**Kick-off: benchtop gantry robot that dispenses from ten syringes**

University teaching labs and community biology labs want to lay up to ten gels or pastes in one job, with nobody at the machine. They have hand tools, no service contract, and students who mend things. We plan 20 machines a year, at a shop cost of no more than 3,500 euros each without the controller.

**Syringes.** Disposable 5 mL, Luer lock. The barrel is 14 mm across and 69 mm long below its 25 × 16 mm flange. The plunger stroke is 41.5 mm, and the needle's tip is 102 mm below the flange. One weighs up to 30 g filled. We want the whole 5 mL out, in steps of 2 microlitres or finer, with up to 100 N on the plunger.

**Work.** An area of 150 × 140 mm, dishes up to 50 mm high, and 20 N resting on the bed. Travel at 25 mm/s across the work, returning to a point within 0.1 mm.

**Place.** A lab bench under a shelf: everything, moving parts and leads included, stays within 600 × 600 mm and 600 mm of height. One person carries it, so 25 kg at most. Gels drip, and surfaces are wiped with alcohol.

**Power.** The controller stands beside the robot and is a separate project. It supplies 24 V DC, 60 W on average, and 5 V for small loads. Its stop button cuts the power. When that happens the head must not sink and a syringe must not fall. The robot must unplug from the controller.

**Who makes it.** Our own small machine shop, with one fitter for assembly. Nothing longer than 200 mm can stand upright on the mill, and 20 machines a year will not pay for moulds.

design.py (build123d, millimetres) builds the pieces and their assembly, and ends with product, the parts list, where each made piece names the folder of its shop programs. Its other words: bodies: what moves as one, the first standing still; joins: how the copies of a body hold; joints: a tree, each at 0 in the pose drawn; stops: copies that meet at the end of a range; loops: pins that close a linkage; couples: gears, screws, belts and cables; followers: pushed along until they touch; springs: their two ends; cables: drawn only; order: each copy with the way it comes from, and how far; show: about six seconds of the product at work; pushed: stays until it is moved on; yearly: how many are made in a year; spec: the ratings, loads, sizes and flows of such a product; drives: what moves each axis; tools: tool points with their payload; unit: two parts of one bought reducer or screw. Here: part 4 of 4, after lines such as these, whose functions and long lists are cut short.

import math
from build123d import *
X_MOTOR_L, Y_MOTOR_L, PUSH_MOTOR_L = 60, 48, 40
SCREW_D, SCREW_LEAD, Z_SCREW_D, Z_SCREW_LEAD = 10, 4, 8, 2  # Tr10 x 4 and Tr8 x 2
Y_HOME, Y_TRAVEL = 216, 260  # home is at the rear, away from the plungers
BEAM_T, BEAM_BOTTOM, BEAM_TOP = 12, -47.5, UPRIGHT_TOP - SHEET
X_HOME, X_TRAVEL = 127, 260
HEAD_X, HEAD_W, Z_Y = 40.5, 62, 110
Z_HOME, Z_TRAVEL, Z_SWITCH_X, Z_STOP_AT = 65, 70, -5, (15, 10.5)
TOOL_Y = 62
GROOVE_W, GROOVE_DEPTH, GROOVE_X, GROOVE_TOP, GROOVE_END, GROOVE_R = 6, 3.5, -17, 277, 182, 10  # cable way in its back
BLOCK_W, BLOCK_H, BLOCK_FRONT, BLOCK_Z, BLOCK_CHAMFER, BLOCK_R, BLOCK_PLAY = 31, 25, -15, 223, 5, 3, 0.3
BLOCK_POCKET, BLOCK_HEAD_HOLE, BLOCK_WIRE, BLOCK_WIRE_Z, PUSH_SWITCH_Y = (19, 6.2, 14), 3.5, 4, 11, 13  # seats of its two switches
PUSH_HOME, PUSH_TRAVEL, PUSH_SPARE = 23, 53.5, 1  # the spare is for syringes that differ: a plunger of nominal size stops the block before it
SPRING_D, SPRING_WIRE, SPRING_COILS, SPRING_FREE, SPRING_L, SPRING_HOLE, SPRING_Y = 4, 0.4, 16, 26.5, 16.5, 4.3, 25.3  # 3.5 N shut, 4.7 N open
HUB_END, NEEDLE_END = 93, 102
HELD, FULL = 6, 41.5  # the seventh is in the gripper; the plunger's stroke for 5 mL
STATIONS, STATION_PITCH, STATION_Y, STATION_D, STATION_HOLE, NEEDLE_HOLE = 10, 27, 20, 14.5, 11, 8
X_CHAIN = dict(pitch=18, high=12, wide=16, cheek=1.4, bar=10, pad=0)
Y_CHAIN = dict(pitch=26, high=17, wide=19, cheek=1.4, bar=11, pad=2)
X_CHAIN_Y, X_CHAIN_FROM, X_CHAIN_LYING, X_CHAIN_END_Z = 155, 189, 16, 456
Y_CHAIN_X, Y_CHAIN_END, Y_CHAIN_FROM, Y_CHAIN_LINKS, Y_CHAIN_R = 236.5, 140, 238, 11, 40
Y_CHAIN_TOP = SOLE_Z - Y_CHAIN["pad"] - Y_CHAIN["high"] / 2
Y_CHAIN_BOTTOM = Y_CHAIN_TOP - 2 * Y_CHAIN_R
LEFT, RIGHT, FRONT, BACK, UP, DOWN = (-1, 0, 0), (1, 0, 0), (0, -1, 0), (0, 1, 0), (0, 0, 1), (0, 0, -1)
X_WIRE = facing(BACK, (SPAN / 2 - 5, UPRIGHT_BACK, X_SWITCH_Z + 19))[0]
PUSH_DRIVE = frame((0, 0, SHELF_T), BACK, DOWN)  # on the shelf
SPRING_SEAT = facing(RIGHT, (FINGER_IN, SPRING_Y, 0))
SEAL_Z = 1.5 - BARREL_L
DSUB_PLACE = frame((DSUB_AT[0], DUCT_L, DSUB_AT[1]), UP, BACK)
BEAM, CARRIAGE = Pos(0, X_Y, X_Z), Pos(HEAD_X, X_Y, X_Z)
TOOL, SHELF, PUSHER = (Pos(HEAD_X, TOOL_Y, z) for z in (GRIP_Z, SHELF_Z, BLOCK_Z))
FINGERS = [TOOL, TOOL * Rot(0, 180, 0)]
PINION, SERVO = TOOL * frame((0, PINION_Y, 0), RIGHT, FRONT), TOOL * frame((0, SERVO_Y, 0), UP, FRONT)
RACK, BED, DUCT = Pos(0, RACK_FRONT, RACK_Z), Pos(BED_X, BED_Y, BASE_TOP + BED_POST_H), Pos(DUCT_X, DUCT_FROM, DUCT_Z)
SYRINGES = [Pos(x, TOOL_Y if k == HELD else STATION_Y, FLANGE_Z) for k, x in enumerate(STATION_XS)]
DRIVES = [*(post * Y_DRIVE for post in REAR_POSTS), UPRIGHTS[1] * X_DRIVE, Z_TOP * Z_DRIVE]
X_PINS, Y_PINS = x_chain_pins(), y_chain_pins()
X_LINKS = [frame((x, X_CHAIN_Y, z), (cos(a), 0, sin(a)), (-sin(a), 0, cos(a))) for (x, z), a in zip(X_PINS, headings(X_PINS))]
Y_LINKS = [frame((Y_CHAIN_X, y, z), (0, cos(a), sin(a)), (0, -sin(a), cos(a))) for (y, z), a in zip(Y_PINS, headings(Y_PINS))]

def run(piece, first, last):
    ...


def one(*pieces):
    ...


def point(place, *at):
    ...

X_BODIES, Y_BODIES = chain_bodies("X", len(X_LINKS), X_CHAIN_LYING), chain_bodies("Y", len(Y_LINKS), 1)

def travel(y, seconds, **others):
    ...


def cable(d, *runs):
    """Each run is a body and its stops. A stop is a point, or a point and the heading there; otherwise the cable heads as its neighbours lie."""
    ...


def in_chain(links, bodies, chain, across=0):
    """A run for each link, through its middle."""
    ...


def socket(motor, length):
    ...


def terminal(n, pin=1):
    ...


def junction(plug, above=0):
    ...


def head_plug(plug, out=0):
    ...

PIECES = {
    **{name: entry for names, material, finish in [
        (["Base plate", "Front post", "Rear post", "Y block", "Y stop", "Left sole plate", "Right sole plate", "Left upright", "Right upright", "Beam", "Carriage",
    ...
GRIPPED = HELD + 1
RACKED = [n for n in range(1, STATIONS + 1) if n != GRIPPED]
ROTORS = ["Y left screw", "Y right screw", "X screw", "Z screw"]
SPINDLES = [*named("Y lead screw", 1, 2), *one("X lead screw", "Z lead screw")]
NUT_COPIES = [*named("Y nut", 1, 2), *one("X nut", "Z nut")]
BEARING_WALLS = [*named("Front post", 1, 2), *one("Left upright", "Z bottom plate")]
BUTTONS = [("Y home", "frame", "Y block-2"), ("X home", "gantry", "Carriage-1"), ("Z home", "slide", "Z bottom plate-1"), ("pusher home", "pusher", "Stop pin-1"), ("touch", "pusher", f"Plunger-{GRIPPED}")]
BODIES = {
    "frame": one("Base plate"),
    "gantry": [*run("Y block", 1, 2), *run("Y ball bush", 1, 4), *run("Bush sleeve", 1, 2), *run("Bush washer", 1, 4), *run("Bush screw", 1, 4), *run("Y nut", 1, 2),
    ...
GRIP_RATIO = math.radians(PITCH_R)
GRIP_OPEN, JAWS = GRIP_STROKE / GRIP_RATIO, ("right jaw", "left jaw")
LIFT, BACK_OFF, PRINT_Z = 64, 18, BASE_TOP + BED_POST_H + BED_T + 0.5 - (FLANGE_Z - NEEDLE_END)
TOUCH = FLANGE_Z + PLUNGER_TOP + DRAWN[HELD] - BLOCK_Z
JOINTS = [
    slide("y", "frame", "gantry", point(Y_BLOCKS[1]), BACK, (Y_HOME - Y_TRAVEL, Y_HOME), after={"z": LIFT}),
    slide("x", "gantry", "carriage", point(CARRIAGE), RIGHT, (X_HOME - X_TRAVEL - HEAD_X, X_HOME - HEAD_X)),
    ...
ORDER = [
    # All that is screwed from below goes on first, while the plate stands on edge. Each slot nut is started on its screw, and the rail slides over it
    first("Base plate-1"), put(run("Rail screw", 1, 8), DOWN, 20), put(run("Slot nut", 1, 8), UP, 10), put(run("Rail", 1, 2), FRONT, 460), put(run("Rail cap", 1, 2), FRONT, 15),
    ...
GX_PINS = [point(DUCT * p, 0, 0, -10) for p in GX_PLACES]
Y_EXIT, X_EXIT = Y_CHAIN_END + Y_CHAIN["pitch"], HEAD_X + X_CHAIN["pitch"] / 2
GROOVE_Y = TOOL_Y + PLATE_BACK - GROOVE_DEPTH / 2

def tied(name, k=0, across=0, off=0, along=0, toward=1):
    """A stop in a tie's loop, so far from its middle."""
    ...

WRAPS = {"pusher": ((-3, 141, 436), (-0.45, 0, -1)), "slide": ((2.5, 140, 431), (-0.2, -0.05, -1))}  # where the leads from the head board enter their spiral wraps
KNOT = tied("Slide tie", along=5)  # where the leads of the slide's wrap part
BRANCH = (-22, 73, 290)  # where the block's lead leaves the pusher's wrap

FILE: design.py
def trunk(d, plug, across):
    """From the D-sub along the tray and through the Y chain to the underside of the junction board."""
    return cable(d, ("frame", (point(DUCT * DSUB_PLACE, 3 * across, 0, -9), FRONT), ((Y_CHAIN_X + across, Y_CHAIN_FROM + 2 * Y_CHAIN["pitch"], Y_CHAIN_BOTTOM), FRONT)),
                 *in_chain(Y_LINKS, Y_BODIES, Y_CHAIN, -across), ("gantry", ((Y_CHAIN_X + across, Y_EXIT, Y_CHAIN_TOP), BACK), (junction(plug), UP)))


def from_head_board(d, plug, wrap, *stops):
    """Straight out of the plug, down behind the X chain's end, and forward under it."""
    x, y, z = head_plug(plug, 8)
    return cable(d, ("carriage", (head_plug(plug), BACK), ((x, y, z), BACK), ((x, y + 13, z - 13), DOWN), *stops, WRAPS[wrap]))


def in_groove(side):
    """Two leads lie side by side in the tool plate's back."""
    off = side * GROOVE_W / 4
    return [((HEAD_X + GROOVE_X - GROOVE_R, GROOVE_Y, GROOVE_TOP + off), RIGHT), *[((HEAD_X + GROOVE_X + off, GROOVE_Y, z), DOWN) for z in (GROOVE_TOP - GROOVE_R, 230, 197)]]


# The controller stands beside the robot and is left out; no mains reaches the robot. It lets the jaws shut, then homes Z up, Y to the rear, X and the pusher. It has:
# - 24 V, 6.5 A from its fused and earthed mains supply, through the stop button's relay to five chopper drivers of 2 A, four of them set to 1.5 A a phase;
#   the pusher's current is set for the syringe in use, up to a ceiling of 0.3 A that a soldered resistor fixes: it stalls there near 3 bar, the test pressure of a disposable one;
# - 5 V, 2 A from a converter behind the same relay, for the servo. It only opens the jaws, and gets no pulses while the springs hold a syringe;
# - five switch inputs, each with 4k7 to the logic supply ahead of the relay and 100 nF at the controller: a broken core or a pulled plug reads as tripped.
# Y left and Y right drivers: one GX12 each, 4 x 0.25 mm2, to the motor.
# X, Z and pusher drivers: D-sub pins 1 to 12, trunk of 12 x 0.25 mm2, junction board; X from there, Z and pusher on through the head cable and head board.
# 5 V, two grounds, servo pulse and four switches: D-sub pins 14 to 21, trunk of 8 x 0.25 mm2, junction board; X home from there. Y home straight from pins 22 and 23.
# Head cable, 14 x 0.25 mm2, to the head board; from there the Z motor, the pusher's wrap (its motor, pusher home, touch) and the slide's wrap (servo, Z home).
# Both wraps hang in loops for the stroke of Z. The switches are normally closed. There are no brakes, encoders or fans. Cores are FEP-insulated.
# Ties on the chains' end links, and the silicone that beds the leads in the tool plate's groove and in the pusher block, are not drawn
CABLES = [
    cable(3.5, ("frame", (GX_PINS[0], FRONT), ((222, 414, 106), (-0.5, 0, 0.85)), ((213, 429, 117), BACK), tied("Post tie", across=-1.8, toward=-1), ((206, 485, 88), (-0.3, 0, -1)), ((198, 479, 60), (-0.5, -0.2, -0.8)), ((172, 475, 46), LEFT),
                *[tied("Base tie", k) for k in (2, 1, 0)], (-172, 481, 58), (-184, 503, 95), socket(DRIVES[0], Y_MOTOR_L))),

    cable(3.5, ("frame", (GX_PINS[1], FRONT), ((221, 414, 130), (-0.5, 0, 0.85)), ((212.5, 428, 140), BACK), ((214, 446, 129), (0.1, 0.6, -0.8)), tied("Post tie", across=1.8, toward=-1), (209, 487, 108), (192, 507, 110), socket(DRIVES[1], Y_MOTOR_L))),
    trunk(6, "motors", -3.2), trunk(4.5, "signals", 3.2),
    cable(2, ("frame", (terminal(1, -1), (0.9, 0.3, 0.3)), (222, 409, 113), (236, 410, 118), (point(DUCT * DSUB_PLACE, 15, 0, -9), BACK))),
    cable(2, ("gantry", (terminal(2), (0, -1, 1)), (point(BEAM * X_WIRE, 0, 0, 1 - BEAM_T), BACK), (point(BEAM * X_WIRE), BACK), ((176, 208, 225), RIGHT), (197, 205, 212), (203, 192, 196), (206, 181, 190),
              ((215, 178, 189), RIGHT), (junction("X home", 2), DOWN), (junction("X home"), DOWN))),
    cable(2.4, ("gantry", (junction("X motor"), UP), (junction("X motor", 22), UP), ((250.5, 198.5, 213), UP), socket(DRIVES[2] * Rot(0, 0, 180), X_MOTOR_L))),
    cable(6, ("gantry", (junction("head"), UP), (junction("head", 24), UP), (224, 193, 241), (215, 169, 271), ((X_CHAIN_FROM + 2, X_CHAIN_Y, X_PINS[0][1]), LEFT)), *in_chain(X_LINKS, X_BODIES, X_CHAIN),
          ("carriage", ((X_EXIT, X_CHAIN_Y, X_CHAIN_END_Z), RIGHT), ((70, 177, 450), BACK), ((63, 197, 468), (-0.4, 0, 0.9)), (head_plug("head", 27), FRONT), (head_plug("head"), FRONT))),
    cable(2.4, ("carriage", (head_plug("Z motor"), BACK), (head_plug("Z motor", 7), BACK), ((33, 167, 494), UP), ((36, 155, 505), FRONT), ((39, 144, 492), DOWN), socket(DRIVES[3], X_MOTOR_L))),
    from_head_board(2.4, "pusher motor", "pusher", ((31, 159, 443), (-0.5, -1, 0)), ((14, 142, 445), LEFT)),
    from_head_board(3.5, "block", "pusher", ((22, 162, 441), (-0.3, -1, -0.3)), ((10, 144, 443), (-1, -0.4, 0.1))),
    from_head_board(3, "slide", "slide", ((45, 158, 441), (-0.5, -1, 0)), ((22, 141, 440), LEFT)),
    cable(8, ("carriage", WRAPS["pusher"], tied("Head tie", off=4.2), ((-18, 137, 389), (-0.5, -0.1, -0.85))),
          ("slide", (-43, 133, 346), ((-58, 128, 303), (-0.15, -0.25, -1)), ((-50, 100, 273), (0.5, -0.85, -0.1)), (BRANCH, (0.6, -0.35, 0.7)), (socket(SHELF * PUSH_DRIVE, PUSH_MOTOR_L)[0], (1, 0, 0.7)))),
    cable(8, ("carriage", WRAPS["slide"], tied("Head tie", off=-4.2), ((-6, 141, 360), (-0.12, 0, -1))),
          ("slide", ((-9, 141, 300), DOWN), ((-4, 114, 272), (0.2, -1, 0)), ((1.7, 86.5, 300), UP), tied("Slide tie"), KNOT)),
    cable(2.4, ("slide", KNOT, ((0, 96, 335), BACK), ((-1, 105, 325), DOWN), ((-2, 97, 290), (0.1, -0.3, -1)), *in_groove(-1), ((HEAD_X + GROOVE_X, 103, 184), (0, 0.7, -0.7)), (23, 112, 169), (point(SERVO, -8, 6.1, -11), RIGHT))),
    cable(2, ("slide", KNOT, ((2, 96, 333), BACK), ((2, 104, 324), DOWN), ((1, 97, 291), (0.1, -0.3, -1)), *in_groove(1), ((28, 100, 187), (0.6, 0.5, -0.3)), (terminal(3, -1), (0.4, -1, 1)))),
    cable(3.5, ("slide", (BRANCH, (1, 0, 0.1)), (-3, 71, 289), (18, 71, 283)),
          ("pusher", (41, 71, 275), (59, 70, 265), ((69, 66, 247), DOWN), (point(PUSHER, BLOCK_W / 2, 0, BLOCK_WIRE_Z), LEFT), (point(PUSHER, 2, 0, BLOCK_WIRE_Z), LEFT))),
    cable(1.2, ("pusher", (terminal(5, -1), (0, 1, 0.9)), (point(PUSHER, 0, PUSH_SWITCH_Y - 1, BLOCK_H / 2), BACK), (terminal(4, 0), (-0.5, 0.35, 0.8)))),
]

product = {
    "name": "Ten-syringe benchtop gantry robot",
    "yearly": 20,
    "pieces": PIECES,
    "bodies": BODIES,
    "joins": [*[[f"Rail cap-{n}", f"Rail-{n}", "press"] for n in (1, 2)], ["Wire bush-1", "Beam-1", "press"],
              *[[f"Journal bush-{n}", wall, "press"] for n, wall in enumerate(BEARING_WALLS, 1)],
              *[[bush, "Z slide-1", "press"] for bush in run("Z bush", 1, 4)], *[[pin, "Tool plate-1", "press"] for pin in one("Stop pin") + run("Tool plate pin", 1, 2)],
              *[[f"Jaw pin-{n}", f"{piece}-{(n + 1) // 2}", "press"] for n in range(1, 5) for piece in ("Finger", "Jaw")],
              *[[f"Journal screw-{n}", spindle, "glue"] for n, spindle in enumerate(SPINDLES, 1)],  # thread locker on every screw that turns
              *[[f"Coupling screw-{n}", f"Coupling-{(n + 1) // 2}", "glue"] for n in range(1, 9)], ["Pinion screw-1", "Servo output-1", "glue"],
              *[[f"Needle hub-{n}", f"Barrel-{n}", "press"] for n in range(1, STATIONS + 1)],  # the lock collar's thread draws the cone tight
              *[[f"Barrel-{n}", "Rack beam-1", "rests"] for n in RACKED], ["Drip tray-1", "Base plate-1", "rests"]],
    "joints": JOINTS,
    "stops": [{"joint": "y", "at": Y_HOME, "between": ["Y block-2", "Stop screw-2"]}, {"joint": "x", "at": X_HOME - HEAD_X, "between": ["Stop screw-3", "Right upright-1"]},
              {"joint": "z", "at": Z_HOME, "between": ["Stop screw-4", "Z top plate-1"]}, {"joint": "push", "at": PUSH_HOME, "between": ["Pusher block-1", "Stop pin-1"]}],
    "loops": [{"between": bodies[-2:], "at": point(links[-1]), "axis": list(axis)} for bodies, links, axis in ((X_BODIES, X_LINKS, BACK), (Y_BODIES, Y_LINKS, LEFT))],
    "couples": [*[{"follows": rotor, "drive": axis, "ratio": ratio, "between": [spindle, nut], "unit": True}
                  for rotor, axis, ratio, spindle, nut in zip(ROTORS, "yyxz", [360 / SCREW_LEAD] * 3 + [360 / Z_SCREW_LEAD], SPINDLES, NUT_COPIES)],
                *[{"follows": jaw, "drive": "grip", "ratio": GRIP_RATIO, "between": [f"Finger-{n}", "Pinion-1"]} for n, jaw in enumerate(JAWS, 1)]],
    "springs": [{"copy": f"Jaw spring-{n}", "from": [jaw, point(finger * SPRING_SEAT[0])], "to": ["slide", point(finger * SPRING_SEAT[0], 0, 0, SPRING_L)]} for n, (jaw, finger) in enumerate(zip(JAWS, FINGERS), 1)],
    "followers": [{"joint": "plunger", "between": [f"Plunger-{GRIPPED}", "Pusher block-1"], "pushed": True},
                  *[{"joint": name, "between": [f"Switch button-{n}", by], "toward": -1} for n, (name, _, by) in enumerate(BUTTONS, 1)]],
    # Open-loop steppers on sliding screws, which hold without a brake. Y's rating is that of its two motors, which step together; one is named. The pusher's is the motor's own at 1.5 A, not at its driver's ceiling
    "drives": [{"joint": "y", "by": ["Y motor-2", "Y motor shaft-2"], "rated": 160, "peak": 340, "speed": 25},
               {"joint": "x", "by": ["Long motor-1", "Long motor shaft-1"], "rated": 80, "peak": 200, "speed": 25},
               {"joint": "z", "by": one("Z motor", "Z motor shaft"), "rated": 80, "peak": 300, "speed": 10},
               {"joint": "push", "by": one("Pusher motor", "Pusher rod"), "rated": 100, "peak": 190, "speed": 5},
               {"joint": "grip", "by": one("Servo", "Servo output"), "rated": 0.06, "peak": 0.18, "speed": 400}],
    "tools": [{"on": f"Needle-{GRIPPED}", "at": point(SYRINGES[HELD], 0, 0, -NEEDLE_END), "payload_kg": 0.03}],
    "cables": CABLES,
    "order": ORDER,
    "show": [{"move": {"z": 30}, "seconds": 0.5},
             *[travel(y, 0.15, x=-0.7 * y) for y in range(20, 101, 20)],
             {"move": {"z": PRINT_Z, "push": TOUCH}, "seconds": 0.5},
             {"move": {"x": 20, "push": TOUCH - 7}, "seconds": 0.8},
             *[travel(y, 0.2, push=TOUCH - 7 - (100 - y) / 10) for y in (80, 60)],
             {"move": {"x": -70, "push": TOUCH - 18}, "seconds": 0.8},
             {"move": {"z": LIFT, "push": 0}, "seconds": 0.6},
             *[travel(y, 0.15, x=x) for y, x in ((40, -52), (20, -35), (0, -17), (-21, 0), (STATION_Y - TOOL_Y, 0))],
             {"move": {"z": 0}, "seconds": 0.7},
             {"move": {"grip": GRIP_OPEN}, "seconds": 0.3},
             travel(STATION_Y - TOOL_Y + BACK_OFF, 0.3, syringe=BACK_OFF), travel(STATION_Y - TOOL_Y, 0.3, syringe=0),
             {"move": {"grip": 0}, "seconds": 0.3},
             {"move": {"z": LIFT}, "seconds": 0.6}],
    "spec": {"grams": 18000,
             "volts": 24, "watts": 60,
             "loads": [{"on": "Pusher block-1", "newtons": 100, "way": list(UP)}, {"on": "Bed-1", "newtons": 20, "way": list(DOWN)}],
             "mates": [[mount, "NEMA 17"] for mount in one("Rear post", "Right upright", "Z top plate", "Shelf")],
             "flows": [{"of": "water", "bar": 8.3, "in": point(SYRINGES[HELD], 0, 0, SEAL_Z + 5), "out": point(SYRINGES[HELD], 0, 0, 1 - NEEDLE_END), "bore": 0.5}]},
}
